Jewellers, repair benches and hobbyists need to clean rings, chains, watch bracelets and small tools that a brush cannot reach. They want a benchtop ultrasonic cleaning tank: a small heated bath with a removable basket and a lid, and controls for temperature and running time. It stands on a bench, is filled with tap water and detergent, runs for minutes at a time several times a day, and is carried to the sink to be emptied.

Wet hands work the controls, and detergent drips over the rim and down the front. No drip may reach live parts, and no finger may touch them. The user should be able to change the fuse without opening the case.

The maker is a stainless-steel kitchenware firm with a small electronics line. Assembly is by hand, and nothing may be adjusted unit by unit. Tooling must pay for itself within the first year.

| Item | Target or limit |
|---|---|
| Yearly volume | 20,000 |
| Tank capacity to the brim | at least 1.2 L |
| Basket | takes an object of 100 x 90 mm lying flat; carries 0.8 kg |
| Size without cord | at most 210 wide x 185 deep x 225 mm high |
| Mass, dry | at most 3 kg |
| Ultrasound | above 30 kHz; at least 40 W into a filled bath |
| Heating | 0.9 L from 20 to 50 °C within 30 minutes; bath up to 70 °C |
| Force to work a control | at most 5 N |
| Supply | 110 V, 60 Hz, by detachable cord with IEC 60320 C13 connector |
| Earth path to any metal the user can touch | at most 0.1 ohm |
| Factory cost | at most 35 US dollars |

---

**What the bath asks for**

- Heat: 0.9 kg x 4.19 kJ/(kg K) x 30 K = 113 kJ in 1,800 s, or 63 W before losses. A 60 W heater alone cannot do it. I take 100 W, which leaves 37 W for losses and for warming the steel.
- Ultrasound: 60 W nominal. With heater and controls the machine draws 170 W, or 1.55 A at 110 V. A 2.5 A slow fuse suits.
- Weight: about 2.4 kg dry, 1.2 kg of water and 1 kg in the basket make 4.6 kg, or 11 N on each of four feet.

**1. Electronics under the tank.** The transducer hangs 55 mm below the tank floor, so height is needed there anyway. The power board with its heat sink takes 40.6 mm from its mounting face. Stood beside the tank, outside the present side wall, it would widen the machine from 187 to about 215 mm, past the 210 mm limit. Underneath, the overall height is 222 mm.

**2. A drawn tank.** A folded tank needs four 70 mm corner seams, or 5.6 km of watertight weld a year to make and polish. Deep drawing removes them, at the price of a tool that 20,000 a year has to repay. The tank is 304 stainless, 0.8 mm thick and 70 mm deep, with 25 mm corners, a 10 mm floor radius and walls drafted 2 degrees. It measures 150 x 137 mm inside, just below a small step. The foot of the step, 9 mm below the rim, marks the highest fill at 1.18 L. The brim holds about 1.37 L.

**3. A rim that hangs, seals and sheds drips.** The tank hangs by its 176 x 162 mm rim, which overhangs the 161 x 147 mm case by 7.5 mm all round. The rim's sloping skirt forms a trough underneath. The walls' top edges stand 2 mm deep in silicone there, with about 0.3 to 0.5 mm of it between steel and steel. The same bead holds the tank, keeps water out and lets the tank vibrate. It also insulates the tank, which therefore needs its own earth lead.

**4. One transducer, bonded.** Two smaller transducers would add the cost of a second stud, bond and pair of leads. I use one bolt-clamped 40 kHz, 60 W unit with a 48 mm face, bought poled and tested. Epoxy carries the vibration; a welded M10 x 1 stud only holds the joint shut while it cures. Bonding lowers the resonance by an estimated 1 to 3.5 kHz, differently on each unit. A fixed-frequency generator would need trimming, which the brief rules out, so this one locks to the load current.

**5. Heater at the floor's edge.** The 26 x 50 mm ceramic pad sits 49 mm off centre, 12 mm clear of the transducer, where the floor moves least. Its silicone adhesive gives as the steel expands. The pad's own thermostat and thermal fuse guard it against dry running.

**6. A basket that never touches the floor.** Feet would damp the vibrating floor. Two bent-wire handles rest on the rim instead and hold the tray 11 mm clear. The tray floor is 117 x 104 mm inside. With 10 N in the middle of the basket, each of four 2.8 mm legs carries 2.5 N at up to 11 mm from its support: 28 N mm / 2.16 mm³ = 13 MPa. Worst is a load at one end, lifted by the grips: 5 N a leg at 23 mm, or 115 / 2.16 = 53 MPa, against a yield of about 205 MPa.

**7. A lid that lies on the handles.** Notching the lid round the handles would let splashes out, so it rests on top of them. This holds the lid's lip 2.8 mm above the top of the rim, and some steam escapes there. The strap handle lies in a dish below the lid's rim, over a well. Bare, it would give fingertips 8.5 mm, and above a 70 °C bath they would meet hot steel there. So the strap carries a bought polyamide knob, 40 mm across and 25 mm high, whose head begins 6.7 mm above the lid's rim. A stud welded to the strap holds it, and the lid needs no hole. The height limit leaves 225 - 202 = 23 mm above the lid, of which the knob takes 19.7 mm.

**8. A folded case in one gauge.** A single strip round all four sides would be over 600 mm long, and its last fold would close round the tool. I use a three-sided housing and a rear panel, spot welded along 10 mm laps, plus a flat base. All are 0.8 mm 304, like the tank. At 1.2 mm these four pieces would weigh about 0.64 kg more and use up the whole mass limit. Louvres low in the sides and slots in the base let air in; louvres high in the rear let it out. The louvres open downwards and are 1.7 mm clear; the slots are 2.5 mm wide.

**9. Keys under unbroken film.** Six loose key caps would be six leaks. A clear 0.125 mm polyester film covers the whole panel and flexes over 18 mm holes onto tactile switches. The switches are 8 mm tall. Wall and adhesive backing take 0.85 mm, so five spacers hold the board 7.15 mm behind the wall and the buttons just touch the film. The spacers pass over the studs' flanges and stand on the wall itself, so flange height does not enter the gap and nobody has to adjust it.

**10. Earth and mains.** A fused C14 inlet puts the fuse within reach from outside. Earth runs from the inlet to a stud on the rear panel, and from there to studs on the tank and the base. The base stays earthed with its screws out. Polyester film lies between the power board and the base.

**Making, at 20,000 a year**

- Tank, lid: drawn and trimmed, then polished and passivated after welding. This asks for sloping walls and generous radii.
- Housing, rear panel, base, lid handle: stamped; all but the flat base are then bent. Holes stay clear of the bends.
- Basket: punched tray, bent wire, resistance welds.
- Films: die cut, with no moulds to pay for.
- Heat sink: sawn from an extrusion, drilled, tapped and anodised. Panel spacers: turned from tube.
- Boards: etched, populated and soldered.
- Bought: transducer, heater, thermistor, inlet, cord, displays, switches, transistors, feet, lid knob, studs, the power board's spacers and fasteners.

**Assembly**

1. Weld nuts and studs to the sheets, and the rear panel to the housing.
2. Fit panel spacers, control board, overlay, label and inlet while the case is open at both ends.
3. Bond transducer, heater and thermistor to the tank.
4. Bed the tank in wet silicone, upside down.
5. Fit feet, insulating film, spacers and power board to the base.
6. Connect the earth leads and plug in the harnesses. They are long enough for the base to swing open.
7. Screw on the base with four M3 screws.
8. Test earth, insulation and cavitation; screw the knob to the lid with thread lock; add basket, lid and cord.

**Check against the brief**

| Target | Verdict |
|---|---|
| 20,000 a year | processes chosen for it |
| 1.2 L | met: about 1.37 L |
| Basket 100 x 90 mm, 0.8 kg | met: 117 x 104 mm; at 10 N the legs see at most 53 MPa, a quarter of their yield |
| 210 x 185 x 225 mm | met: 187 x 162 x 222 mm |
| 3 kg | met: about 2.4 kg |
| Above 30 kHz, 40 W | missed at some loads, and to be tested: estimated above 35 kHz and 49 to 60 W at a usual load, but as little as 35 W if the bath loads the transducer lightly and 15 to 31 W if it loads it heavily. The power board must regulate its drive to hold 40 to 60 W throughout; the circuit has to be worked out, and may add cost and heat |
| Heating, 70 °C | to be tested: 180 kJ supplied against 113 kJ for the water; the losses at 70 °C, which 100 W must cover, are still to be worked out; the controller's top setting is 70 °C, as 80 °C would pass the brief's limit |
| Control force 5 N | to be tested: estimated 2.2 to 2.5 N, or 4 N if a button stands 0.15 mm back |
| Supply | met: C14 inlet, 110 V |
| Fingers, fuse | met: case openings at most 2.5 mm wide; fuse in the inlet |
| Drips | to be tested: film closes the front, silicone the rim. Behind, drips off the rim land on the cord connector, 4.5 mm from its joint with the inlet; a hood must keep them off, and isn't drawn yet |
| Carried to the sink | open: 3.6 kg when full, and the rim that offers a hold is hot from the bath. The case needs insulated grips, or the buyer must say whether it may cool first |
| Earth 0.1 ohm | missed by the basket and lid when lifted, the rest to be tested: the 0.225 m of wire to the tank adds about 5 milliohm, but the basket is earthed only by lying on the rim, and the lid by lying on the basket. Lifted, they have no path: must the limit cover loose pieces that the earthed tank parts from everything live? The buyer has to say |
| 35 dollars | not costed, nor is the tooling's payback within the first year: both need quotes before release; served by one sheet gauge for case and tank, die-cut films, a single transducer and no drain valve |

**Weak spots I accept**

- At some loads the frequency wanders about the resonance.
- Without the basket the lid sits lower and its well comes down close to the 1.05 L level, below the fill mark.
- Folded spectacles of 140 x 40 mm do not lie flat in the basket.
- The plugged cord connector stands about 40 mm out behind the rim.

**Open points**

The model that follows has no regulated drive, cut-out or hood over the cord connector yet.

- On 120 V mains the ultrasonic power rises by about a fifth, which can exceed the transducer's 60 W; the regulated drive must prevent this too.
- Run dry, the transistors last only minutes. A thermal cut-out on the heat sink must stop the generator before they fail. Its trip temperature and its place in the circuit have to be worked out with the regulated drive; dry runs have to show that it acts in time.
- Release waits for the regulated drive, the cut-out, the hood and the quotes for cost and tooling.
- The buyer's answers on earthing and on carrying the bath hot are also due.

design.py (build123d, millimetres) builds the pieces and their assembly, and ends with product, the parts list, where each made piece names the folder of its shop programs. Its other words: bodies: what moves as one, the first standing still; joins: how the copies of a body hold; joints: a tree, each at 0 in the pose drawn; after: joints that move first; loose: taken away before the rest moves; cables: drawn only; order: each copy with the way it comes from, and how far; show: about six seconds of the product at work; in_place: wound, tied or threaded where it sits; carries: the load of its use; yearly: how many are made in a year; spec: the ratings, loads, sizes and flows of such a product; harnesses: wires and cables with their ends, holds and runs, cut to length; fills: oil, gas, sand, potting or vacuum in a vessel, not drawn. Part 1 of 2:

FILE: design.py
"""Benchtop ultrasonic cleaner: 1.3 L, 40 kHz, 60 W, heated, 110 V."""

from math import cos, radians, tan

from build123d import *


UP = (Align.CENTER, Align.CENTER, Align.MIN)
DOWN = (Align.CENTER, Align.CENTER, Align.MAX)
SIDES = (-1, 1)

# Case
SHEET, BEND_R = 0.8, 0.8
CASE_W, CASE_D = 161, 147
FOOT_D, FOOT_TIP, FOOT_H, FOOT_SEAT = 15, 12.5, 10, 2.8
CASE_Z, CASE_TOP = FOOT_H + SHEET, 194.2
RELIEF = 2  # corner notch where two bends meet
SILL = 10  # inward flange round the open bottom
LAP = 12  # spot welded seam of the rear panel
REAR_W = CASE_W - 2 * SHEET
WALL_END = CASE_D / 2 - RELIEF  # the side walls end on the flat of the rear panel's flanges
M3_HOLE, WELD_NUT_HOLE, WASHER_T = 3.4, 4.5, 0.4
LOUVRE_L, LOUVRE_W, LOUVRE_H = 60, 7, 2.5
LOUVRE_ZS, OUTLET_ZS = ([z + 11 * i for i in range(4)] for z in (40, 110))  # low in the sides, high in the rear
BASE_W, BASE_D, BASE_R, BASE_HOLE = CASE_W - 2, CASE_D - 2, 3, 4
SCREW_X, SCREW_IN = 50.5, 6
BASE_SCREWS = [(i * SCREW_X, j * (CASE_D / 2 - SCREW_IN)) for j in SIDES for i in SIDES]
FEET = [(i * 66, j * 59) for j in SIDES for i in SIDES]
VENT_W, VENT_L = 2.5, 26  # slots in the base
VENT_YS = [5 * i for i in range(-2, 3)]

# Front panel, as (x, height above the bench)
OVERLAY_W, OVERLAY_H, OVERLAY_Z = 158, 98, 65
OVERLAY_T, BACKING_T = 0.125, 0.05  # one unbroken face film on a die-cut adhesive backing
GROUP_X = 34  # temperature on the left, time on the right
DISPLAYS = [(s * GROUP_X, 78.5) for s in SIDES]
WINDOW_W, WINDOW_H, WINDOW_R = 38.5, 12.5, 1
LAMPS, LAMP_D = [(s * 10, 71) for s in SIDES], 3
KEYS = [(s * GROUP_X + x, z) for s in SIDES for x, z in ((-11.4, 53), (11.4, 53), (0, 35.8))]
KEY, KEY_R = 10.5, 2.5  # the pads lie flat, without an emboss
KEY_HOLE, KEY_TRAVEL = 18, 0.25  # the film flexes over the hole; with its switch a key takes about 2.4 N
SIGHT = 0.5  # the wall's openings stand this far back from the windows
LABEL_W, LABEL_H, LABEL_R, LABEL_T, LABEL_AT = 81, 41, 6, 0.1, (-37.5, 167)

# Tank and lid share one rim
RIM_W, RIM_D, RIM_R, RIM_Z = 176, 162, 12, 195.5
LIP, SKIRT_SLOPE, SKIRT_R = 1.8, 25, 1.6
TANK_T, TANK_SKIRT = 0.8, 4.3
TANK_W, TANK_D, TANK_R, TANK_H, TANK_DRAFT = 150, 137, 25, 70, 2
STEP, STEP_H, MOUTH_R, FLOOR_R = 2, 7, 2.8, 10
UNDER_TANK = RIM_Z - TANK_H - TANK_T
SEAL_H = 2.5
LID_T, LID_SKIRT = 0.6, 3.8
DISH_W, DISH_D, DISH_R, DISH_H, DISH_SLOPE, DISH_EDGE = 143, 130, 34, 9, 25, 3
WELL_W, WELL_D, WELL_R, WELL_EDGE = 90, 62, 30, 4
WELL_H = 6  # its underside comes down to the foot of the tank's step, the highest fill
STRAP_L, STRAP_W, STRAP_CORNER, STRAP_TAB = 122, 16, 3, 11
STRAP_T, STRAP_RISE, STRAP_SLOPE, STRAP_R = 1.2, 2.5, 25, 2.5
KNOB_D, KNOB_H, KNOB_HEAD, KNOB_EDGE = 40, 25, 13, 3  # keeps fingers off the hot steel
KNOB_RECESS_D, KNOB_RECESS_H, KNOB_BORE_H = 6.5, 1.5, 11  # over the flange of its M4 stud

# Basket
WIRE, WIRE_R = 2.8, 4.2
HOOK_X, HOOK_W, HOOK_DROP = 92, 50, 16
RING_W, RING_D, RING_Z = 138, 108, 176
GUIDE_Z, GUIDE_SLOPE, LEG_Z = 166, 30, 143  # the handles' legs lead in and centre the basket, so that the hooks clear the rim
TRAY_Z, TRAY_H, TRAY_SLOPE = 136.5, 40, 12  # its ends lean in to pass the tank's corners
TRAY_T, TRAY_R, TRAY_NOTCH, TRAY_HEEL = 0.5, 0.5, 2.25, 3
TRAY_LEAN = tan(radians(TRAY_SLOPE))
TRAY_X = (RING_W - (WIRE + TRAY_T) / cos(radians(TRAY_SLOPE))) / 2 - (RING_Z - TRAY_Z - TRAY_T / 2) * TRAY_LEAN  # to the middle of the walls, at the floor
TRAY_Y = (RING_D - WIRE - TRAY_T) / 2
TRAY_HEEL_X, TRAY_TOP_X = (TRAY_X + (z - TRAY_T / 2) * TRAY_LEAN - TRAY_NOTCH for z in (TRAY_HEEL, TRAY_H))
MESH, MESH_PITCH, MESH_UP = 3, 4, 19
MESH_X, MESH_Y, MESH_ROWS = 28, 24, 8  # holes along, across and up
LID_Z = RIM_Z + WIRE + LID_SKIRT  # the lid lies on the basket's handles
KNOB_Z = LID_Z - DISH_H + STRAP_RISE + STRAP_T  # the knob stands on the strap

# Under the tank: a bolt-clamped 40 kHz transducer, bought poled, preloaded and tested
FACE_D, FRONT_H, FACE_LAND, NECK_LAND, BACK_H, TRANSDUCER_L = 48, 25.5, 5, 3, 11, 55
SOCKET_D, SOCKET_PITCH, SOCKET_H, HEAD_D = 10, 1, 10, 16  # M10 x 1
STUD_RECESS_D, STUD_RECESS_H, TANK_STUD_L = 13.8, 2, 8  # the stud only holds the epoxy joint shut, at 4 N m
PIEZO_D, PIEZO_BORE, PIEZO_H = 38, 15, 5
SHIM, TAG_L, TAG_W, TAG_HOLE = 0.3, 10, 6.5, 2
STACK_H, TAG_X = 2 * (SHIM + PIEZO_H), PIEZO_D / 2 + TAG_L - TAG_W / 2
TAGS = [Pos(0, 0, FRONT_H + i * STACK_H / 2) * Rot(0, 0, angle) for i, angle in enumerate((70, 110))]  # return and live
HEATER_AT, HEATER_W, HEATER_L, HEATER_T = (49, 0), 26, 50, 2.5  # at the edge of the flat floor, which vibrates least
SENSOR_AT, SENSOR_W, SENSOR_L, SENSOR_T = (-40, -30), 6, 14, 3

# Boards, on weld studs and aluminium spacers
PCB, PCB_R, PCB_HOLE = 1.6, 3, 3.2
STUD_L, STUD_FLANGE, SPACER = 16, 1, 6
STAND = STUD_FLANGE + SPACER
PANEL_SPACER_D, PANEL_SPACER_BORE, SWITCH_H = 8, 5, 8  # the panel's spacers pass the studs' flanges and stand on the wall
PANEL_STAND = SWITCH_H - SHEET - BACKING_T  # turned to 0.05, so that the buttons just touch the film
CONTROL_W, CONTROL_H, CONTROL_Z = 126, 69, 62.5
CONTROL_POSTS = [(s * 58, z) for z in (33, 92) for s in SIDES] + [(0, 53)]
DISPLAY_W, DISPLAY_H, DISPLAY_T, DIGIT_PITCH = 40.2, 12.8, 7, 10  # 0.39 inch, four digits
DISPLAY_PINS = [(j * 2.54 * (2.5 - i), j * 5.08) for j in SIDES for i in range(6)]
SWITCH_PINS = [(i * 3.25, j * 2.25) for j in SIDES for i in SIDES]
DISPLAY_DRILL, SWITCH_DRILL, TRANSISTOR_DRILL = 0.8, 1.1, 1.5
POWER_W, POWER_D, AIR_HOLE = 134, 112, 24
POWER_POSTS = [(i * 61, j * 50) for j in SIDES for i in SIDES]
POWER_TOP = CASE_Z + STAND + PCB
FILM_T, FILM_HOLE, FILM_VENT = 0.25, 5, (30, 26, 2)
SINK_X, SINK_Y, SINK_H, SINK_BASE, SINK_DEPTH = 50.3, 10, 32, 4, 15
FIN, FIN_PITCH, BOSS, BOSS_THREAD, BOSS_DRILL = 1.6, 7.6, 6, 8, 10
FIN_YS = [FIN_PITCH * i for i in range(-4, 5)]
SINK_SCREWS = [(SINK_DEPTH - BOSS / 2, s * 3 * FIN_PITCH) for s in SIDES]
TRANSISTOR_YS = [s * 2.5 * FIN_PITCH for s in (1, -1)]
TRANSISTOR_PINS = [(-3.3, 5.45 * i) for i in (1, 0, -1)]  # TO-3PF: gate, drain, source
TAB_Z, TAB_T = 23.5, 3  # the transistor's screw hole

# Mains
INLET_AT, INLET_CUT_W, INLET_CUT_H, INLET_CUT_R, INLET_T = (-40, 80), 27.5, 32, 2, 3  # IEC 60320 C14 with fuse
INLET_SCREWS = [(INLET_AT[0] + s * 20, INLET_AT[1]) for s in SIDES]
INLET_PINS = [(-7, 3), (7, 3), (0, 7)]  # live, neutral, earth
INLET_BEHIND, INLET_TAB, SOCKET_Y = 24, 8, 5
CONNECTOR_L, RELIEF_L = 44, 16
CASE_EARTH, TANK_EARTH, BASE_EARTH, EARTH_ROOM = (5, 50), (-56, 20), (-64, -30), 14
EARTH_L, EARTH_WASHER, LUG, LOCK = 10, 0.8, 0.8, 0.5
LUG_SEAT = STUD_FLANGE + EARTH_WASHER

# Faces that carry pieces; each normal points away from its sheet
FRONT = Plane.XZ.offset(CASE_D / 2)
FRONT_INSIDE = Plane((0, SHEET - CASE_D / 2, 0), (1, 0, 0), (0, 1, 0))
REAR = Plane((0, CASE_D / 2, 0), (-1, 0, 0), (0, 1, 0))
REAR_INSIDE = Plane.XZ.offset(SHEET - CASE_D / 2)
CONTROL_FACE = FRONT.offset(-SHEET - PANEL_STAND)
OVER = Rot(180, 0, 0)


def folded_section(points, radius, plane=Plane.XY, sheet=SHEET):
    """The section of a sheet whose middle follows the points."""
    with BuildSketch() as section:
        with BuildLine():
            FilletPolyline(*points, radius=radius + sheet / 2)
        trace(line_width=sheet)
    return plane * section.sketch


def sill(wall, screwed):
    """The mitred bottom flange of a wall whose outside lies on y = 0; it points to +y."""
    half, bend = wall / 2 - RELIEF, BEND_R + SHEET
    section = folded_section([(SHEET / 2, RELIEF), (SHEET / 2, SHEET / 2), (SILL, SHEET / 2)], BEND_R, Plane.YZ)
    with BuildPart() as flange:
        extrude(section, half, both=True)
        with BuildSketch():
            Polygon((-half, 0), (half, 0), (half, bend), (half - SILL + bend, SILL), (SILL - bend - half, SILL), (-half, bend), align=None)
        extrude(amount=RELIEF, mode=Mode.INTERSECT)
        if screwed:
            with Locations(*[(s * SCREW_X, SCREW_IN) for s in SIDES]):
                Hole(WELD_NUT_HOLE / 2)
    return flange.part


def louvre_hood():
    """The wedge under a louvre on z = 0, open toward -y."""
    with BuildPart() as hood:
        with BuildSketch(Plane.YZ):
            Polygon((-LOUVRE_W / 2, 0), (LOUVRE_W / 2, 0), (-LOUVRE_W / 2, LOUVRE_H), align=None)
        extrude(amount=LOUVRE_L / 2, both=True)
        with BuildSketch(Plane.XZ):
            Trapezoid(LOUVRE_L, LOUVRE_H, 45, align=(Align.CENTER, Align.MIN))
        extrude(amount=LOUVRE_W, both=True, mode=Mode.INTERSECT)
    return hood.part


def make_housing():
    x, y = (CASE_W - SHEET) / 2, (CASE_D - SHEET) / 2
    section = folded_section([(-x, WALL_END), (-x, -y), (x, -y), (x, WALL_END)], BEND_R, Plane.XY.offset(CASE_Z + RELIEF))
    front_sill, side_sill, hood = sill(CASE_W, True), sill(CASE_D, False), louvre_hood()
    with BuildPart() as housing:
        extrude(section, CASE_TOP - CASE_Z - RELIEF, dir=(0, 0, 1))
        add(Pos(0, -CASE_D / 2, CASE_Z) * front_sill)
        for s in SIDES:
            add(Pos(s * CASE_W / 2, 0, CASE_Z) * Rot(0, 0, s * 90) * side_sill)
            wall = Plane((s * CASE_W / 2, 0, 0), (0, s, 0), (s, 0, 0))
            add([wall * Pos(0, z) * hood for z in LOUVRE_ZS])
            add([wall * Pos(0, z, -SHEET) * hood for z in LOUVRE_ZS], mode=Mode.SUBTRACT)
        with BuildSketch(FRONT):
            with Locations(*DISPLAYS):
                RectangleRounded(WINDOW_W + 2 * SIGHT, WINDOW_H + 2 * SIGHT, WINDOW_R)
            with Locations(*LAMPS):
                Circle(LAMP_D / 2 + SIGHT)
            with Locations(*KEYS):
                Circle(KEY_HOLE / 2)
        extrude(amount=-SHEET, mode=Mode.SUBTRACT)
    return housing.part


def make_rear_panel():
    x, y = (REAR_W - SHEET) / 2, (CASE_D - SHEET) / 2
    section = folded_section([(-x, CASE_D / 2 - LAP), (-x, y), (x, y), (x, CASE_D / 2 - LAP)], BEND_R, Plane.XY.offset(CASE_Z + RELIEF))
    rear_sill, hood = sill(REAR_W, True), louvre_hood()
    with BuildPart() as panel:
        extrude(section, CASE_TOP - CASE_Z - RELIEF, dir=(0, 0, 1))
        add(Pos(0, CASE_D / 2, CASE_Z) * Rot(0, 0, 180) * rear_sill)
        add([REAR * Pos(0, z) * hood for z in OUTLET_ZS])
        add([REAR * Pos(0, z, -SHEET) * hood for z in OUTLET_ZS], mode=Mode.SUBTRACT)
        with BuildSketch(REAR_INSIDE):
            with Locations(INLET_AT):
                RectangleRounded(INLET_CUT_W, INLET_CUT_H, INLET_CUT_R)
            with Locations(*INLET_SCREWS):
                Circle(M3_HOLE / 2)
        extrude(amount=-SHEET, mode=Mode.SUBTRACT)
    return panel.part


def make_base_plate():
    with BuildPart() as base:
        with BuildSketch():
            RectangleRounded(BASE_W, BASE_D, BASE_R)
            with Locations(*BASE_SCREWS):
                Circle(BASE_HOLE / 2, mode=Mode.SUBTRACT)
            with Locations(*FEET):
                Circle(M3_HOLE / 2, mode=Mode.SUBTRACT)
            with Locations(*[(0, y) for y in VENT_YS]):
                SlotOverall(VENT_L, VENT_W, mode=Mode.SUBTRACT)
        extrude(amount=SHEET)
    return base.part


def rim_form(skirt, sheet, margin):
    """A block whose top, on z = 0, is a rim: flat flange, sloping skirt and lip, run on by the margin."""
    with BuildPart() as form:
        with BuildSketch(Plane.XY.offset(sheet - skirt)):
            RectangleRounded(RIM_W - 2 * LIP, RIM_D - 2 * LIP, RIM_R - LIP)
        extrude(amount=skirt - sheet, taper=SKIRT_SLOPE)
        with BuildSketch(Plane.XY.offset(sheet - skirt)):
            RectangleRounded(RIM_W + 2 * margin, RIM_D + 2 * margin, RIM_R + margin)
        extrude(amount=-TANK_H - 20)
        fillet(form.faces().filter_by(Plane.XY).sort_by(Axis.Z)[1].inner_wires()[0].edges(), SKIRT_R)
        fillet(form.faces().sort_by(Axis.Z)[-1].edges(), SKIRT_R + sheet)
    return form.part


def skin(form, sheet):
    """The sheet that lies under the top faces of a form."""
    bottom = form.bounding_box().min.Z
    return Solid.thicken(Shell(form.faces().filter_by(lambda f: f.bounding_box().min.Z > bottom + 1)), -sheet)


def hollow(size, z, depth, slope):
    """A rounded pocket whose mouth lies z under the rim."""
    mouth = Plane.XY.offset(-z)
    with BuildPart() as pocket:
        with BuildSketch(mouth):
            RectangleRounded(*size)
        extrude(amount=-depth)
        draft(pocket.faces().filter_by(Plane.XY, reverse=True), mouth, -slope)
    return pocket.part


def tank_hollow():
    """The room in the tank: its wall's profile, run along two sides and round a corner, then mirrored."""
    x, y, lean = TANK_W / 2 - TANK_R, TANK_D / 2 - TANK_R, tan(radians(TANK_DRAFT))
    with BuildSketch() as profile:
        Polygon((0, 0), (0, -TANK_H), (TANK_R - (TANK_H - STEP_H - STEP) * lean, -TANK_H), (TANK_R, -STEP_H - STEP),
                (TANK_R + STEP, -STEP_H), (TANK_R + STEP + STEP_H * lean, 0), align=None)
        floor, *step = profile.vertices().sort_by(Axis.X)[2:5]
        fillet(floor, FLOOR_R)
        fillet(step, MOUTH_R)
    end, side = Pos(x, y) * (Plane.XZ * profile.face()), Pos(x, y) * (Plane.YZ * profile.face())
    with BuildPart() as room:
        Box(x, y, TANK_H, align=(Align.MIN, Align.MIN, Align.MAX))
        extrude(end, y, dir=(0, -1, 0))
        extrude(side, x, dir=(-1, 0, 0))
        revolve(end, Axis((x, y, 0), (0, 0, 1)), 90)
        mirror(about=Plane.XZ)
        mirror(about=Plane.YZ)
    return room.part


def tank_form(margin=0):
    rim, room = rim_form(TANK_SKIRT, TANK_T, margin), tank_hollow()
    with BuildPart() as form:
        add(rim)
        add(room, mode=Mode.SUBTRACT)
        fillet(form.faces().sort_by(Axis.Z)[-1].inner_wires()[0].edges(), MOUTH_R)
    return form.part


def make_tank():
    return skin(tank_form(), TANK_T)


def lid_form(margin=0):
    dish, well = hollow((DISH_W, DISH_D, DISH_R), 0, DISH_H, DISH_SLOPE), hollow((WELL_W, WELL_D, WELL_R), DISH_H, WELL_H, DISH_SLOPE)
    rim = rim_form(LID_SKIRT, LID_T, margin)
    with BuildPart() as form:
        add(rim)
        for pocket, edge in ((dish, DISH_EDGE), (well, WELL_EDGE)):
            add(pocket, mode=Mode.SUBTRACT)
            fillet(form.edges(Select.LAST).filter_by(lambda e: e.bounding_box().size.Z < 0.01), edge)
    return form.part


def make_lid():
    return skin(lid_form(), LID_T)


def make_lid_handle():
    foot = STRAP_L / 2 - STRAP_TAB
    half = [(foot - STRAP_RISE / tan(radians(STRAP_SLOPE)), STRAP_RISE + STRAP_T / 2), (foot, STRAP_T / 2), (STRAP_L / 2, STRAP_T / 2)]
    section = folded_section([(-x, z) for x, z in half[::-1]] + half, STRAP_R, Plane.XZ, STRAP_T)
    with BuildPart() as strap:
        extrude(section, STRAP_W / 2, both=True)
        ends = strap.edges().filter_by(Axis.Z).group_by(Axis.X)
        fillet(ends[0] + ends[-1], STRAP_CORNER)
    return strap.part


def make_rim_seal():  # silicone that fills the trough under the rim and beds the walls' edges
    under_rim = Pos(0, 0, RIM_Z) * (tank_form() - make_tank())
    walls = [make_housing(), make_rear_panel()]
    with BuildPart() as seal:
        with Locations((0, 0, RIM_Z - TANK_T)):
            Box(RIM_W, RIM_D, SEAL_H, align=DOWN)
        add(under_rim, mode=Mode.INTERSECT)
        add(walls, mode=Mode.SUBTRACT)
    return seal.part


# Wire pieces: the corners of the centre line, the bend radius and the diameter
RING = [(0.1, -RING_D / 2, 0), (RING_W / 2, -RING_D / 2, 0), (RING_W / 2, RING_D / 2, 0), (-RING_W / 2, RING_D / 2, 0), (-RING_W / 2, -RING_D / 2, 0), (-0.1, -RING_D / 2, 0)], WIRE_R, WIRE
GUIDE_X = RING_W / 2 + WIRE
KNEE_Z = GUIDE_Z - (WIRE + (RING_Z - GUIDE_Z) * TRAY_LEAN) / (tan(radians(GUIDE_SLOPE)) - TRAY_LEAN)  # from here down the leg lies on the tray
HOOK_SIDE = [*[(RING_W / 2 - (RING_Z - z) * TRAY_LEAN, z) for z in (LEG_Z, KNEE_Z)], (GUIDE_X, GUIDE_Z),
             (GUIDE_X, RIM_Z + WIRE / 2), (HOOK_X, RIM_Z + WIRE / 2), (HOOK_X, RIM_Z - HOOK_DROP)]
HOOK = [(x, -HOOK_W / 2, z) for x, z in HOOK_SIDE] + [(x, HOOK_W / 2, z) for x, z in HOOK_SIDE[::-1]], WIRE_R, WIRE


def bent_wire(corners, radius, diameter):
    with BuildPart() as wire:
        with BuildLine() as path:
            FilletPolyline(*corners, radius=radius)
        with BuildSketch(Plane(corners[0], z_dir=Vector(corners[1]) - Vector(corners[0]))):
            Circle(diameter / 2)
        sweep(path=path.wire())
    return wire.part


def make_basket_ring():  # its butt weld is drawn as a hairline gap
    return bent_wire(*RING)


def make_basket_handle():
    return bent_wire(*HOOK)


def make_basket_tray():
    ends, sides = (folded_section([(-top, TRAY_H), (-x, TRAY_T / 2), (x, TRAY_T / 2), (top, TRAY_H)], TRAY_R, plane, TRAY_T)
                   for x, top, plane in ((TRAY_X, TRAY_TOP_X + TRAY_NOTCH, Plane.XZ), (TRAY_Y, TRAY_Y, Plane.YZ)))
    half = [(TRAY_HEEL_X, 0), (TRAY_HEEL_X, TRAY_HEEL), (TRAY_TOP_X, TRAY_H)]
    with BuildPart() as tray:
        extrude(sides, RING_W / 2, both=True)
        with BuildSketch(Plane.XZ):
            Polygon(*half, *[(-x, z) for x, z in half[::-1]], align=None)
        extrude(amount=RING_D / 2, both=True, mode=Mode.INTERSECT)
        extrude(ends, TRAY_Y - TRAY_NOTCH, both=True)
    fields = [(Location(), MESH_X, MESH_Y)]
    for angle, reach, slope, columns in ((0, TRAY_Y, 0, MESH_X), (90, TRAY_X, TRAY_SLOPE, MESH_Y)):
        fields += [(Rot(0, 0, angle + turn) * Pos(0, reach, TRAY_T / 2) * Rot(90 - slope, 0, 0) * Pos(0, MESH_UP), columns, MESH_ROWS) for turn in (0, 180)]
    punch = Cylinder(MESH / 2, 4 * TRAY_T)
    return tray.part - [field * at * punch for field, *counts in fields for at in GridLocations(MESH_PITCH, MESH_PITCH, *counts)]


def make_overlay():
    with BuildPart() as overlay:
        with Locations((0, OVERLAY_Z)):
            Box(OVERLAY_W, OVERLAY_H, OVERLAY_T, align=UP)
    return overlay.part


def make_overlay_backing():  # keeps its adhesive off windows, lamps and buttons
    with BuildPart() as backing:
        with BuildSketch():
            with Locations((0, OVERLAY_Z)):
                Rectangle(OVERLAY_W, OVERLAY_H)
            with Locations(*DISPLAYS):
                RectangleRounded(WINDOW_W, WINDOW_H, WINDOW_R, mode=Mode.SUBTRACT)
            with Locations(*LAMPS):
                Circle(LAMP_D / 2, mode=Mode.SUBTRACT)
            with Locations(*KEYS):
                RectangleRounded(KEY, KEY, KEY_R, mode=Mode.SUBTRACT)
        extrude(amount=BACKING_T)
    return backing.part


def film(width, height, radius, thickness):
    with BuildPart() as piece:
        with BuildSketch():
            RectangleRounded(width, height, radius)
        extrude(amount=thickness)
    return piece.part


def make_warning_label():
    return film(LABEL_W, LABEL_H, LABEL_R, LABEL_T)


def power_outline():
    """Notched round the base's earth stud."""
    with BuildSketch() as outline:
        RectangleRounded(POWER_W, POWER_D, PCB_R)
        with Locations((BASE_EARTH[0] - EARTH_ROOM / 2, BASE_EARTH[1])):
            SlotCenterToCenter(EARTH_ROOM, EARTH_ROOM, mode=Mode.SUBTRACT)
    return outline.sketch


def make_insulating_sheet():
    outline = power_outline()
    with BuildPart() as sheet:
        with BuildSketch():
            add(outline)
            RectangleRounded(*FILM_VENT, mode=Mode.SUBTRACT)
            with Locations(*POWER_POSTS):
                Circle(FILM_HOLE / 2, mode=Mode.SUBTRACT)
        extrude(amount=FILM_T)
    return sheet.part


def ring(outside, bore, height):
    with BuildPart() as piece:
        Cylinder(outside / 2, height, align=UP)
        Hole(bore / 2)
    return piece.part


def make_panel_spacer():
    return ring(PANEL_SPACER_D, PANEL_SPACER_BORE, PANEL_STAND)


def sink_section():
    with BuildSketch() as section:
        Rectangle(SINK_BASE, FIN_YS[-1] - FIN_YS[0] + FIN, align=(Align.MIN, Align.CENTER))
        with Locations(*[(SINK_DEPTH / 2, y) for y in FIN_YS]):
            Rectangle(SINK_DEPTH, FIN)
        with Locations(*SINK_SCREWS):
            Rectangle(BOSS, BOSS)
    return section.face()


def make_heat_sink():  # the transistors lie on x = 0
    section = sink_section()
    with BuildPart() as sink:
        extrude(section, SINK_H, dir=(0, 0, 1))
        with Locations(*SINK_SCREWS):
            Cylinder(1.5, BOSS_THREAD, align=UP, mode=Mode.SUBTRACT)
            Cylinder(1.25, BOSS_DRILL, align=UP, mode=Mode.SUBTRACT)
        with BuildSketch(Plane.YZ):
            with Locations(*[(y, TAB_Z) for y in TRANSISTOR_YS]):
                Circle(1.5)
        extrude(amount=SINK_BASE, mode=Mode.SUBTRACT)
    return sink.part


def make_power_board():
    outline = power_outline()
    with BuildPart() as board:
        with BuildSketch():
            add(outline)
            Circle(AIR_HOLE / 2, mode=Mode.SUBTRACT)
            with Locations(*POWER_POSTS, *[(SINK_X + x, SINK_Y + y) for x, y in SINK_SCREWS]):
                Circle(PCB_HOLE / 2, mode=Mode.SUBTRACT)
            with Locations(*[(SINK_X, SINK_Y + y) for y in TRANSISTOR_YS]), Locations(*TRANSISTOR_PINS):
                Circle(TRANSISTOR_DRILL / 2, mode=Mode.SUBTRACT)
        extrude(amount=PCB)
    return board.part


def make_control_board():
    with BuildPart() as board:
        with BuildSketch():
            with Locations((0, CONTROL_Z)):
                RectangleRounded(CONTROL_W, CONTROL_H, PCB_R)
            with Locations(*CONTROL_POSTS):
                Circle(PCB_HOLE / 2, mode=Mode.SUBTRACT)
            with Locations(*DISPLAYS), Locations(*DISPLAY_PINS):
                Circle(DISPLAY_DRILL / 2, mode=Mode.SUBTRACT)
            with Locations(*KEYS), Locations(*SWITCH_PINS):
                Circle(SWITCH_DRILL / 2, mode=Mode.SUBTRACT)
        extrude(amount=PCB)
    return board.part


# Bought parts

def make_display_digits():
    """The lit segments, on one diffuser inside the display's case."""
    with BuildPart() as digits:
        with Locations((0, 0, DISPLAY_T - 2)):
            Box(DISPLAY_W - 2, DISPLAY_H - 2, 1, align=UP)
        with BuildSketch(Plane.XY.offset(DISPLAY_T)):
            with GridLocations(DIGIT_PITCH, 0, 4, 1):
                with Locations(*[(0.5 * i, 4.5 * i) for i in (-1, 0, 1)]):
                    SlotOverall(4, 1.1)
                with Locations(*[(2.6 * i + 0.25 * j, 2.25 * j) for i in SIDES for j in SIDES]):
                    SlotOverall(3.8, 1.1, rotation=84)
                with Locations((3.6, -4.5)):
                    Circle(0.55)
        extrude(amount=-1)
    return digits.part


def make_display():
    digits = make_display_digits()
    with BuildPart() as display:
        Box(DISPLAY_W, DISPLAY_H, DISPLAY_T, align=UP)
        add(digits, mode=Mode.SUBTRACT)
        with Locations(*DISPLAY_PINS):
            Cylinder(0.25, 3, align=DOWN)
    return display.part


def make_key_switch():
    with BuildPart() as body:
        Box(6, 6, 3.5, align=UP)
        with Locations((0, 0, 2.2)):
            Cylinder(1.85, 1.3, align=UP, mode=Mode.SUBTRACT)
        with Locations(*[(x, y, 1.3) for x, y in SWITCH_PINS]):
            Box(0.6, 0.7, 4.8, align=DOWN)
    return body.part


def make_key_button():
    with BuildPart() as button:
        with Locations((0, 0, SWITCH_H)):
            Cylinder(1.75, SWITCH_H - 2.7, align=DOWN)
        chamfer(button.faces().sort_by(Axis.Z)[-1].edges(), 0.15)
    return button.part


def make_transistor():  # TO-3PF, its back on x = 0, standing on the board's top
    with BuildPart() as transistor:
        with BuildSketch(Plane.XZ):
            Polygon((0, 4), (0, 28), (-TAB_T, 28), (-TAB_T, 19), (-5.5, 19), (-5.5, 4), align=None)
        extrude(amount=7.75, both=True)
        with Locations(Plane.YZ * Pos(0, TAB_Z)):
            Cylinder(1.8, 2 * TAB_T, mode=Mode.SUBTRACT)
        with Locations(*[(x, y, 4) for x, y in TRANSISTOR_PINS]):
            Box(0.7, 1, 7.5, align=DOWN)
    return transistor.part


def make_transducer():  # masses and bolt; the bonded face lies on z = 0
    back = FRONT_H + STACK_H
    with BuildPart() as masses:
        with BuildSketch(Plane.XZ):
            Polygon((0, 0), (FACE_D / 2, 0), (FACE_D / 2, FACE_LAND), (PIEZO_D / 2, FRONT_H - NECK_LAND), (PIEZO_D / 2, FRONT_H), (PIEZO_BORE / 2, FRONT_H), (PIEZO_BORE / 2, back),
                    (PIEZO_D / 2, back), (PIEZO_D / 2, back + BACK_H), (HEAD_D / 2, back + BACK_H), (HEAD_D / 2, TRANSDUCER_L), (0, TRANSDUCER_L), align=None)
        revolve(axis=Axis.Z)
        Cylinder(STUD_RECESS_D / 2, STUD_RECESS_H, align=UP, mode=Mode.SUBTRACT)
        Cylinder(SOCKET_D / 2, SOCKET_H, align=UP, mode=Mode.SUBTRACT)
    return masses.part


def make_transducer_stack():  # its two piezo rings and their solder tags
    with BuildPart() as stack:
        with BuildSketch(*TAGS):
            SlotCenterPoint((TAG_X / 2, 0), (TAG_X, 0), TAG_W)
            with Locations((TAG_X, 0)):
                Circle(TAG_HOLE / 2, mode=Mode.SUBTRACT)
        extrude(amount=SHIM)
        with Locations((0, 0, FRONT_H)):
            Cylinder(PIEZO_D / 2, STACK_H, align=UP)
        Hole(PIEZO_BORE / 2)
    return stack.part


def make_heater():  # ceramic pad with its cut-out on the back
    with BuildPart() as heater:
        Box(HEATER_W, HEATER_L, HEATER_T, align=UP)
        with Locations((0, 0, HEATER_T)):
            Box(7, 18, 4, align=UP)
        fillet(heater.edges().filter_by(Axis.Z), 1.5)
    return heater.part


def make_thermistor():
    return film(SENSOR_W, SENSOR_L, 2, SENSOR_T)


def make_inlet():
    with BuildPart() as inlet:
        with BuildSketch():
            RectangleRounded(31, 36, 2)
            with GridLocations(40, 0, 2, 1):
                Circle(5)
            make_hull()
        extrude(amount=INLET_T)
        with BuildSketch():
            RectangleRounded(INLET_CUT_W - 0.4, INLET_CUT_H - 0.4, 2.3)
        extrude(amount=-INLET_BEHIND)
        with BuildSketch(Plane.XY.offset(INLET_T)):
            with Locations((0, SOCKET_Y)):
                Polygon((-12.3, -8.3), (12.3, -8.3), (12.3, 3.3), (7.3, 8.3), (-7.3, 8.3), (-12.3, 3.3), align=None)
        extrude(amount=-16.5, mode=Mode.SUBTRACT)
        with Locations(*[(x, y, INLET_T - 17) for x, y in INLET_PINS]):
            Box(2, 4, 15.5, align=UP)
        with Locations(*[(x, y, -INLET_BEHIND) for x, y in INLET_PINS]):
            Box(0.8, 4.8, INLET_TAB, align=DOWN)
        with Locations((0, 0, INLET_T)), GridLocations(40, 0, 2, 1):
            CounterSinkHole(1.7, 3.36, counter_sink_angle=90)
        with BuildSketch(Plane.XY.offset(INLET_T)):  # fuse drawer
            with Locations((0, -10.2)):
                Rectangle(24, 8)
                Rectangle(23, 7, mode=Mode.SUBTRACT)
        extrude(amount=-1.5, mode=Mode.SUBTRACT)
    return inlet.part


def make_cord_connector():  # IEC 60320 C13; its grip stands on z = 0
    with BuildPart() as connector:
        with BuildSketch():
            Polygon((-12, -8), (12, -8), (12, 3.1), (7.1, 8), (-7.1, 8), (-12, 3.1), align=None)
        extrude(amount=-16)
        with Locations(*[(x, y - SOCKET_Y) for x, y in INLET_PINS]):
            Box(1.96, 4.2, 16, align=DOWN, mode=Mode.SUBTRACT)
        with BuildSketch():
            RectangleRounded(27, 19, 3)
        extrude(amount=CONNECTOR_L - RELIEF_L, taper=4)
        with Locations((0, 0, CONNECTOR_L)):
            Cone(6, 4.5, RELIEF_L, align=DOWN)
    return connector.part


def make_lid_knob():  # its neck stands on z = 0
    with BuildPart() as knob:
        with Locations((0, 0, KNOB_H)):
            Cylinder(KNOB_D / 2, KNOB_HEAD, align=DOWN)
        rims = knob.edges().group_by(Axis.Z)
        fillet(rims[0] + rims[-1], KNOB_EDGE)
        Cylinder(STRAP_W / 2, KNOB_H - KNOB_HEAD, align=UP)
        Cylinder(KNOB_RECESS_D / 2, KNOB_RECESS_H, align=UP, mode=Mode.SUBTRACT)
        Cylinder(2, KNOB_BORE_H, align=UP, mode=Mode.SUBTRACT)
    return knob.part


def make_foot_washer():
    with BuildPart() as washer:
        with Locations((0, 0, -FOOT_SEAT)):
            Cylinder(4.2, 1, align=UP)
        Hole(1.65)
    return washer.part


def make_foot():
    washer = make_foot_washer()
    with BuildPart() as foot:
        Cone(FOOT_TIP / 2, FOOT_D / 2, FOOT_H, align=DOWN)
        fillet(foot.edges().group_by(Axis.Z)[0], 1.1)
        Hole(1.65)
        with Locations((0, 0, -FOOT_SEAT)):
            Cylinder(3.4, FOOT_H, align=DOWN, mode=Mode.SUBTRACT)
        add(washer, mode=Mode.SUBTRACT)
    return foot.part


def weld_stud(d, length, flange):  # ISO 13918 PT
    with BuildPart() as stud:
        Cylinder(d / 2, length, align=UP)
        Cylinder(flange / 2, STUD_FLANGE, align=UP)
    return stud.part


def nut(d, flats, height):  # ISO 4032
    with BuildPart() as piece:
        with BuildSketch():
            RegularPolygon(flats / 2, 6, major_radius=False)
            Circle(d / 2, mode=Mode.SUBTRACT)
        extrude(amount=height)
    return piece.part


def lock_nut(d, flats, height, overall):  # ISO 10511
    body, crown = nut(d, flats, height), ring(flats - 0.4, d, overall)
    with BuildPart() as piece:
        add([body, crown])
    return piece.part


def make_board_nut():  # M3 with a captive toothed washer; it spins on by hand
    body, washer = Pos(0, 0, WASHER_T) * nut(3, 5.5, 2.4), toothed_washer(7, 3.2, WASHER_T)
    with BuildPart() as piece:
        add([body, washer])
    return piece.part


def make_weld_nut():  # DIN 929 M3; its pilot stands in the sheet
    body, pilot = nut(3, 7.5, 3), Pos(0, 0, -0.55) * ring(WELD_NUT_HOLE - 0.05, 3, 1)
    with BuildPart() as piece:
        add([body, pilot])
    return piece.part


def toothed_washer(outside, bore, thickness):  # DIN 6797 A, pressed flat
    with BuildPart() as washer:
        Cylinder(outside / 2, thickness, align=UP)
        Hole(bore / 2)
        with PolarLocations(outside / 2, 8):
            Box(outside / 5, outside / 7, thickness, align=UP, mode=Mode.SUBTRACT)
    return washer.part


def pan_screw(length):  # ISO 7045 M3
    with BuildPart() as screw:
        Cylinder(2.8, 2.4, align=UP)
        fillet(screw.edges().group_by(Axis.Z)[-1], 1.4)
        Cylinder(1.5, length, align=DOWN)
        with Locations((0, 0, 2.4)):
            for angle in (0, 90):
                Box(3, 0.7, 1.4, rotation=(0, 0, angle), align=DOWN, mode=Mode.SUBTRACT)
    return screw.part


def make_inlet_screw():  # ISO 10642 M3 x 10
    with BuildPart() as screw:
        Cone(1.5, 3.36, 1.86, align=DOWN)
        Cylinder(1.5, 10, align=DOWN)
        with BuildSketch():
            RegularPolygon(1, 6, major_radius=False)
        extrude(amount=-1.1, mode=Mode.SUBTRACT)
    return screw.part


def copies(name, count):
    return [f"{name}-{i + 1}" for i in range(count)]


def under_tank(x=0, y=0):
    return Pos(x, y, UNDER_TANK) * OVER

INLET = REAR * Pos(-INLET_AT[0], INLET_AT[1])
PANEL_POSTS, BASE_POSTS = [FRONT_INSIDE * Pos(x, -z) for x, z in CONTROL_POSTS], [Pos(x, y, CASE_Z) for x, y in POWER_POSTS]
BOARD_SEATS = [post * Pos(0, 0, stand + PCB) for posts, stand in ((PANEL_POSTS, PANEL_STAND), (BASE_POSTS, STAND)) for post in posts]
EARTHS = [REAR_INSIDE * Pos(*CASE_EARTH), under_tank(*TANK_EARTH), Pos(*BASE_EARTH, CASE_Z)]
SINK = Pos(SINK_X, SINK_Y, POWER_TOP)
BASE_SEATS = [Pos(x, y, FOOT_H) * OVER for x, y in BASE_SCREWS]
TAB_SEATS = [SINK * Pos(-TAB_T, y, TAB_Z) * Rot(0, -90, 0) for y in TRANSISTOR_YS]
SINK_SEATS = [SINK * Pos(x, y, -PCB) * OVER for x, y in SINK_SCREWS]

if __name__ == "__main__":
    base_screw, screw, foot_screw, inlet_screw = pan_screw(6), pan_screw(8), pan_screw(10), make_inlet_screw()
    foot, foot_washer, washer, earth_lock = make_foot(), make_foot_washer(), toothed_washer(6, 3.2, WASHER_T), toothed_washer(8, 4.3, LOCK)
    board_stud, earth_stud, spacer = weld_stud(3, STUD_L, 4.5), weld_stud(4, EARTH_L, 5.5), ring(6, 3.2, SPACER)
    m3_nut, earth_nut, weld_nut, board_nut = lock_nut(3, 5.5, 2.4, 4), lock_nut(4, 7, 3.2, 5), make_weld_nut(), make_board_nut()
    handle, panel_spacer, earth_washer, transistor = make_basket_handle(), make_panel_spacer(), ring(9, 4.3, EARTH_WASHER), make_transistor()
    display, digits, switch, button = make_display(), make_display_digits(), make_key_switch(), make_key_button()
    assembly = Compound(children=[
        Location() * make_housing(),  # Housing-1
        Location() * make_rear_panel(),  # Rear panel-1
        Pos(0, 0, FOOT_H) * make_base_plate(),  # Base plate-1
        *[Pos(x, y, CASE_Z + SHEET) * weld_nut for x, y in BASE_SCREWS],  # Weld nut
        *[seat * washer for seat in BASE_SEATS + TAB_SEATS + SINK_SEATS],  # Lock washer
        *[seat * Pos(0, 0, WASHER_T) * base_screw for seat in BASE_SEATS],  # Base screw
        *[Pos(x, y, FOOT_H) * foot for x, y in FEET],  # Foot
        *[Pos(x, y, FOOT_H) * foot_washer for x, y in FEET],  # Foot washer
        *[Pos(x, y, FOOT_H - FOOT_SEAT) * OVER * foot_screw for x, y in FEET],  # Foot screw
        *[Pos(x, y, CASE_Z) * m3_nut for x, y in FEET],  # Foot nut
        FRONT.location * make_overlay_backing(),  # Overlay backing-1
        FRONT * Pos(0, 0, BACKING_T) * make_overlay(),  # Overlay-1
        FRONT * Pos(*LABEL_AT) * make_warning_label(),  # Warning label-1
        Pos(0, 0, RIM_Z) * make_tank(),  # Tank-1
        Location() * make_rim_seal(),  # Rim seal-1
        Pos(0, 0, LID_Z) * make_lid(),  # Lid-1
        Pos(0, 0, LID_Z - DISH_H) * make_lid_handle(),  # Lid handle-1
        Pos(0, 0, KNOB_Z) * earth_stud,  # Knob stud-1
        Pos(0, 0, KNOB_Z) * make_lid_knob(),  # Lid knob-1
        Pos(0, 0, TRAY_Z) * make_basket_tray(),  # Basket tray-1
        Pos(0, 0, RING_Z) * make_basket_ring(),  # Basket ring-1
        *[Rot(0, 0, angle) * handle for angle in (0, 180)],  # Basket handle
        under_tank() * weld_stud(SOCKET_D, TANK_STUD_L, 12),  # Transducer stud-1
        under_tank() * make_transducer(),  # Transducer-1
        under_tank() * make_transducer_stack(),  # Transducer stack-1
        under_tank(*HEATER_AT) * make_heater(),  # Heater-1
        under_tank(*SENSOR_AT) * make_thermistor(),  # Thermistor-1
        *[post * board_stud for post in PANEL_POSTS + BASE_POSTS],  # Board stud
        *[post * panel_spacer for post in PANEL_POSTS],  # Panel spacer
        *[post * Pos(0, 0, STUD_FLANGE) * spacer for post in BASE_POSTS],  # Spacer
        *[seat * board_nut for seat in BOARD_SEATS],  # Board nut
        CONTROL_FACE * Pos(0, 0, -PCB) * make_control_board(),  # Control board-1
        *[CONTROL_FACE * Pos(*at) * display for at in DISPLAYS],  # Display
        *[CONTROL_FACE * Pos(*at) * digits for at in DISPLAYS],  # Display LED digits
        *[CONTROL_FACE * Pos(*at) * switch for at in KEYS],  # Key switch
        *[CONTROL_FACE * Pos(*at) * button for at in KEYS],  # Key button
        Pos(0, 0, CASE_Z) * make_insulating_sheet(),  # Insulating sheet-1
        Pos(0, 0, POWER_TOP - PCB) * make_power_board(),  # Power board-1
        SINK * make_heat_sink(),  # Heat sink-1
        *[SINK * Pos(0, y) * transistor for y in TRANSISTOR_YS],  # Transistor
        *[seat * Pos(0, 0, WASHER_T) * screw for seat in TAB_SEATS],  # Transistor screw
        *[seat * Pos(0, 0, WASHER_T) * screw for seat in SINK_SEATS],  # Sink screw
        INLET * make_inlet(),  # Mains inlet-1
        *[REAR * Pos(-x, z, INLET_T) * inlet_screw for x, z in INLET_SCREWS],  # Inlet screw
        *[REAR_INSIDE * Pos(*at) * m3_nut for at in INLET_SCREWS],  # Inlet nut
        *[place * earth_stud for place in EARTHS],  # Earth stud
        *[place * Pos(0, 0, STUD_FLANGE) * earth_washer for place in EARTHS],  # Earth washer
        *[place * Pos(0, 0, LUG_SEAT + LUG) * earth_lock for place in EARTHS],  # Earth lock washer
        *[place * Pos(0, 0, LUG_SEAT + LUG + LOCK) * earth_nut for place in EARTHS],  # Earth nut
        INLET * Pos(0, SOCKET_Y, INLET_T) * make_cord_connector(),  # Cord connector-1
    ])


def made(name, material, finish):
    return {name: {"folder": name.lower().replace(" ", "_"), "material": material, "finish": finish}}


def bought(name, material, finish, grams, **more):
    return {"bought": name, "material": material, "finish": finish, "grams": grams, **more}


def thread(male, d, pitch, start, end):
    return {"male": male, "d": d, "pitch": pitch, "from": start, "to": end}


def put(names, way, travel):
    return {"put": names.split(", ") if isinstance(names, str) else names, "from": way, "travel": travel}


def plug(board, ref, **more):
    return {"board": f"{board} board-1", "ref": ref, **more}


def end(on, by, place, at, out, **more):
    """A wire's end at a point of a placed piece."""
    return {"on": on, "by": by, "at": (place * Pos(*at)).position, "out": out, **more}


def inlet_tab(pin):
    return end("Mains inlet-1", "spade 4.8", INLET, (*INLET_PINS[pin], -INLET_BEHIND - 1), BEFORE)


def transducer_tag(i):
    return end("Transducer stack-1", "solder", under_tank() * TAGS[i], (TAG_X + TAG_HOLE, 0, SHIM), BELOW)


def earth_lug(i, out, row):
    return end(f"Earth washer-{i + 1}", "ring M4", EARTHS[i], (0, 0, LUG_SEAT), out, row=row)


def dab(on, at, along):
    """A blob of silicone that holds a lead."""
    return {"by": "glue", "on": on, "at": at, "along": along}


STAINLESS, FILM = "stainless steel 304", "polyester film"
ABOVE, BELOW, BEFORE, BEHIND = [0, 0, 1], [0, 0, -1], [0, -1, 0], [0, 1, 0]
FOOT_NAME, SWITCH_NAME = "rubber foot 15 x 10, screw hole M3, 5 kg", "tactile switch 6 x 6 x 8, through-hole, 1.6 N"
DISPLAY_NAME = "red LED display, 4 digits of 7 segments, 0.39 inch, common cathode, 2 V 20 mA a segment"
TRANSDUCER_NAME = "bolt-clamped ultrasonic cleaning transducer 40 kHz 60 W, 3.8 nF, face 48, M10 x 1, poled and tested"
HANDLES, PANEL_SPACERS, SPACERS = copies("Basket handle", 2), copies("Panel spacer", len(PANEL_POSTS)), copies("Spacer", len(BASE_POSTS))
STUDS, NUTS = (copies(name, len(BOARD_SEATS)) for name in ("Board stud", "Board nut"))
ON_PANEL, ON_BASE = slice(len(PANEL_POSTS)), slice(len(PANEL_POSTS), None)
WELD_NUTS, WASHERS = copies("Weld nut", 4), copies("Lock washer", 8)
SWITCHES, BUTTONS = copies("Key switch", len(KEYS)), copies("Key button", len(KEYS))
KEY_NAMES = ["warmer", "cooler", "heat", "longer", "shorter", "ultrasound"]
LID_LIFT, BASKET_LIFT = 40, 75
DAB = 3  # from a face to the middle of the leads that are stuck to it

product = {
    "name": "Benchtop ultrasonic cleaner",
    "yearly": 20000,
    "pieces": {
        **made("Housing", STAINLESS, "brushed stainless steel"),
        **made("Rear panel", STAINLESS, "brushed stainless steel"),
        **made("Base plate", STAINLESS, "stainless steel"),
        **made("Tank", STAINLESS, "polished stainless steel"),
        **made("Lid", STAINLESS, "polished stainless steel"),
        **made("Lid handle", STAINLESS, "polished stainless steel"),
        **made("Basket ring", STAINLESS, "stainless steel"),
        **made("Basket handle", STAINLESS, "stainless steel"),
        **made("Basket tray", STAINLESS, "stainless steel"),
        **made("Rim seal", "silicone", "grey rubber"),
        **made("Overlay", FILM, "clear"),
        **made("Overlay backing", FILM, "#2f3090 plastic"),
        **made("Warning label", FILM, "#f2dc1e plastic"),
        **made("Insulating sheet", FILM, "white plastic"),
        **made("Panel spacer", "aluminium 6061-T6", "aluminium"),
        **made("Heat sink", "aluminium 6063-T6", "black anodised aluminium"),
        **made("Power board", "FR4", "green"),
        **made("Control board", "FR4", "red"),
        "Base screw": {"bought": "ISO7045 M3x6"},
        **{name: {"bought": "ISO7045 M3x8"} for name in ("Transistor screw", "Sink screw")},
        "Foot screw": {"bought": "ISO7045 M3x10"},
        "Inlet screw": {"bought": "ISO10642 M3x10"},
        **{name: {"bought": "ISO10511 M3"} for name in ("Foot nut", "Inlet nut")},
        "Board nut": bought("hexagon nut M3 with captive toothed washer, stainless A2", STAINLESS, "stainless steel", 0.45, threads=[thread(False, 3, 0.5, [0, 0, WASHER_T], [0, 0, WASHER_T + 2.4])]),
        "Weld nut": bought("hexagon weld nut DIN 929 M3, stainless A2", STAINLESS, "stainless steel", 0.8, threads=[thread(False, 3, 0.5, [0, 0, -0.55], [0, 0, 3])]),
        "Earth nut": {"bought": "ISO10511 M4"},
        "Earth washer": {"bought": "ISO7089 M4"},
        "Board stud": bought("weld stud M3 x 16, ISO 13918 PT, stainless A2", STAINLESS, "stainless steel", 0.8, threads=[thread(True, 3, 0.5, [0, 0, 2], [0, 0, STUD_L])]),
        **{name: bought("weld stud M4 x 10, ISO 13918 PT, stainless A2", STAINLESS, "stainless steel", 1, threads=[thread(True, 4, 0.7, [0, 0, 1.5], [0, 0, EARTH_L])]) for name in ("Earth stud", "Knob stud")},
        "Lid knob": bought("glass-filled polyamide knob 40 x 25, blind brass insert M4", "pa6", "black plastic", 25, threads=[thread(False, 4, 0.7, [0, 0, KNOB_RECESS_H], [0, 0, KNOB_BORE_H])]),
        "Transducer stud": bought("weld stud M10 x 1 x 8, stainless A2", STAINLESS, "stainless steel", 5, threads=[thread(True, SOCKET_D, SOCKET_PITCH, [0, 0, 1.5], [0, 0, TANK_STUD_L])]),
        "Transducer": bought(TRANSDUCER_NAME, "aluminium 6061-T6", "aluminium", 225, threads=[thread(False, SOCKET_D, SOCKET_PITCH, [0, 0, STUD_RECESS_H], [0, 0, SOCKET_H])]),
        "Transducer stack": bought(TRANSDUCER_NAME, "ceramic PZT", "dark grey ceramic", 80),
        "Lock washer": bought("toothed lock washer DIN 6797 A 3.2, stainless A2", STAINLESS, "stainless steel", 0.05),
        "Earth lock washer": bought("toothed lock washer DIN 6797 A 4.3, stainless A2", STAINLESS, "stainless steel", 0.1),
        "Cord connector": bought("mains cord set SVT 3 x AWG18, 1.8 m, NEMA 5-15 plug to C13 connector with moulded strain relief", "PVC", "black plastic", 30),
        "Spacer": bought("aluminium round spacer M3 x 6, plain, outside 6", "aluminium 6061-T6", "aluminium", 0.33),
        "Foot": bought(FOOT_NAME, "rubber", "black rubber", 1.53),
        "Foot washer": bought(FOOT_NAME, "zinc steel", "zinc steel", 0.37),
        "Display": bought(DISPLAY_NAME, "PBT", "#57504f plastic", 4),
        "Display LED digits": bought(DISPLAY_NAME, "epoxy", "#ff5a3c plastic", 1),
        "Key switch": bought(SWITCH_NAME, "pa6", "black plastic", 0.25),
        "Key button": bought(SWITCH_NAME, "pom", "grey plastic", 0.07),
        "Transistor": bought("N-channel MOSFET 11N40, 400 V 8 A 0.48 ohm, insulated TO-3PF case", "epoxy", "black plastic", 5.5),
        "Heater": bought("ceramic heating pad 110 V 100 W with 130 C thermostat and thermal fuse", "ceramic", "white ceramic", 14),
        "Thermistor": bought("NTC thermistor 10k B3950, flat insulated probe with leads", "epoxy", "black plastic", 1),
        "Mains inlet": bought("IEC appliance inlet C14, 10 A, with fuse, screwed, 4.8 mm tabs; fuse 5 x 20, 2.5 A slow, fitted", "pa6", "black plastic", 18),
    },
    "bodies": {"case": ["Housing-1"], "basket": ["Basket tray-1", "Basket ring-1", *HANDLES], "lid": ["Lid-1", "Lid handle-1", "Knob stud-1", "Lid knob-1"],
               **{name: [button] for name, button in zip(KEY_NAMES, BUTTONS)}},
    "joins": [
        ["Rear panel-1", "Housing-1", "weld"], ["Lid handle-1", "Lid-1", "weld"],  # spot welds
        *[[name, wall, "weld"] for name, wall in zip(WELD_NUTS, 2 * ["Housing-1"] + 2 * ["Rear panel-1"])],  # projection welds
        *[[stud, "Housing-1", "weld"] for stud in STUDS[ON_PANEL]],  # capacitor discharge
        *[[stud, "Base plate-1", "weld"] for stud in STUDS[ON_BASE]],
        *[[stud, sheet, "weld"] for stud, sheet in zip(copies("Earth stud", 3), ("Rear panel-1", "Tank-1", "Base plate-1"))], ["Transducer stud-1", "Tank-1", "weld"], ["Knob stud-1", "Lid handle-1", "weld"],
        ["Basket ring-1", "Basket tray-1", "weld"], *[[handle, name, "weld"] for handle in HANDLES for name in ("Basket ring-1", "Basket tray-1")],  # resistance welds
        ["Transducer-1", "Tank-1", "glue"],  # epoxy
        ["Lid knob-1", "Knob stud-1", "glue"],  # thread lock
        *[[name, "Tank-1", "glue"] for name in ("Heater-1", "Thermistor-1")],  # 0.2 of heat-conducting silicone adhesive, good for 200 C, which gives as the steel expands
        *[["Rim seal-1", name, "glue"] for name in ("Tank-1", "Housing-1", "Rear panel-1")],
        ["Overlay-1", "Overlay backing-1", "glue"], ["Overlay backing-1", "Housing-1", "glue"], ["Warning label-1", "Housing-1", "glue"], ["Insulating sheet-1", "Base plate-1", "glue"],  # self-adhesive
        *[[part, "Control board-1", "solder"] for part in copies("Display", 2) + SWITCHES],
        *[[part, "Power board-1", "solder"] for part in copies("Transistor", 2)],
        ["Cord connector-1", "Mains inlet-1", "press"],  # plugged and pulled by hand; its sprung contacts grip the pins
    ],
    "joints": [
        {"name": "basket", "type": "slide", "on": "case", "moves": "basket", "at": [0, 0, RIM_Z], "axis": ABOVE, "range": [0, BASKET_LIFT], "loose": True},
        {"name": "lid", "type": "slide", "on": "basket", "moves": "lid", "at": [0, 0, LID_Z], "axis": ABOVE, "range": [0, LID_LIFT], "loose": True},
        *[{"name": name, "type": "slide", "on": "case", "moves": name, "at": CONTROL_FACE.from_local_coords((*at, SWITCH_H)), "axis": BEHIND, "range": [0, KEY_TRAVEL]}
          for name, at in zip(KEY_NAMES, KEYS)],
    ],
    "order": [
        {"put": ["Housing-1"]}, put(WELD_NUTS[:2], ABOVE, 10), put(STUDS[ON_PANEL], BEHIND, 20),
        {"group": "rear", "steps": [{"put": ["Rear panel-1"]}, put(WELD_NUTS[2:], ABOVE, 10), put("Earth stud-1", BEFORE, 20)]}, put("@rear", BEHIND, 30),
        put(PANEL_SPACERS, BEHIND, 20),
        {"group": "control", "steps": [{"put": ["Control board-1"]}, put(copies("Display", 2) + copies("Display LED digits", 2), BEFORE, 10), put(SWITCHES + BUTTONS, BEFORE, 10)]},
        {"put": ["@control"], "path": [[0, 25, 0], [0, 0, 180]]}, put(NUTS[ON_PANEL], BEHIND, 10),
        {"group": "fascia", "steps": [{"put": ["Overlay-1"]}, put("Overlay backing-1", BEHIND, 5)]}, put("@fascia", BEFORE, 10), put("Warning label-1", BEFORE, 10),
        put("Mains inlet-1", BEHIND, 40), put(copies("Inlet screw", 2), BEHIND, 15), put(copies("Inlet nut", 2), BEFORE, 10),
        {"group": "bath", "steps": [
            {"put": ["Tank-1"]}, put("Transducer stud-1, Earth stud-2", BELOW, 20),
            put("Transducer-1, Transducer stack-1", BELOW, 15), put("Heater-1, Thermistor-1", BELOW, 10), {"put": ["Rim seal-1"], "in_place": "poured"}]},
        # The walls are bedded in the silicone while it is wet, upside down; here the bath comes with its seal
        put("@bath", ABOVE, 140), put("Earth washer-1", BEFORE, 15), put("Earth washer-2", BELOW, 120),
        put("Earth lock washer-1", BEFORE, 15), put("Earth nut-1", BEFORE, 15), put("Earth lock washer-2", BELOW, 120), put("Earth nut-2", BELOW, 120),
        {"group": "base", "steps": [
            {"put": ["Base plate-1"]}, put(STUDS[ON_BASE] + ["Earth stud-3"], ABOVE, 20),
            put(copies("Foot", 4) + copies("Foot washer", 4), BELOW, 10), put(copies("Foot screw", 4), BELOW, 20), put(copies("Foot nut", 4), ABOVE, 10),
            put("Insulating sheet-1", ABOVE, 20), put(SPACERS, ABOVE, 20),
            {"group": "generator", "steps": [
                {"put": ["Power board-1"]},
                {"group": "sink", "steps": [{"put": ["Heat sink-1"]}, put(copies("Transistor", 2), [-1, 0, 0], 10),
                                            put(WASHERS[4:6], [-1, 0, 0], 5), put(copies("Transistor screw", 2), [-1, 0, 0], 15)]},
                put("@sink", ABOVE, 40), put(WASHERS[6:], BELOW, 5), put(copies("Sink screw", 2), BELOW, 15)]},
            put("@generator", ABOVE, 20), put(NUTS[ON_BASE], ABOVE, 10),
            *[put(name, ABOVE, 15) for name in ("Earth washer-3", "Earth lock washer-3", "Earth nut-3")]]},
        put("@base", BELOW, 60), put(WASHERS[:4], BELOW, 5), put(copies("Base screw", 4), BELOW, 15),
        {"group": "basket", "steps": [{"put": ["Basket tray-1"]}, put("Basket ring-1", ABOVE, 10), put(HANDLES[:1], [1, 0, 0], 10), put(HANDLES[1:], [-1, 0, 0], 10)]},
        put("@basket", ABOVE, BASKET_LIFT),
        {"group": "lid", "steps": [
            {"put": ["Lid-1"]}, {"group": "strap", "steps": [{"put": ["Lid handle-1"]}, put("Knob stud-1", ABOVE, 20)]}, put("@strap", ABOVE, 15),
            put("Lid knob-1", ABOVE, 20)]}, put("@lid", ABOVE, LID_LIFT),
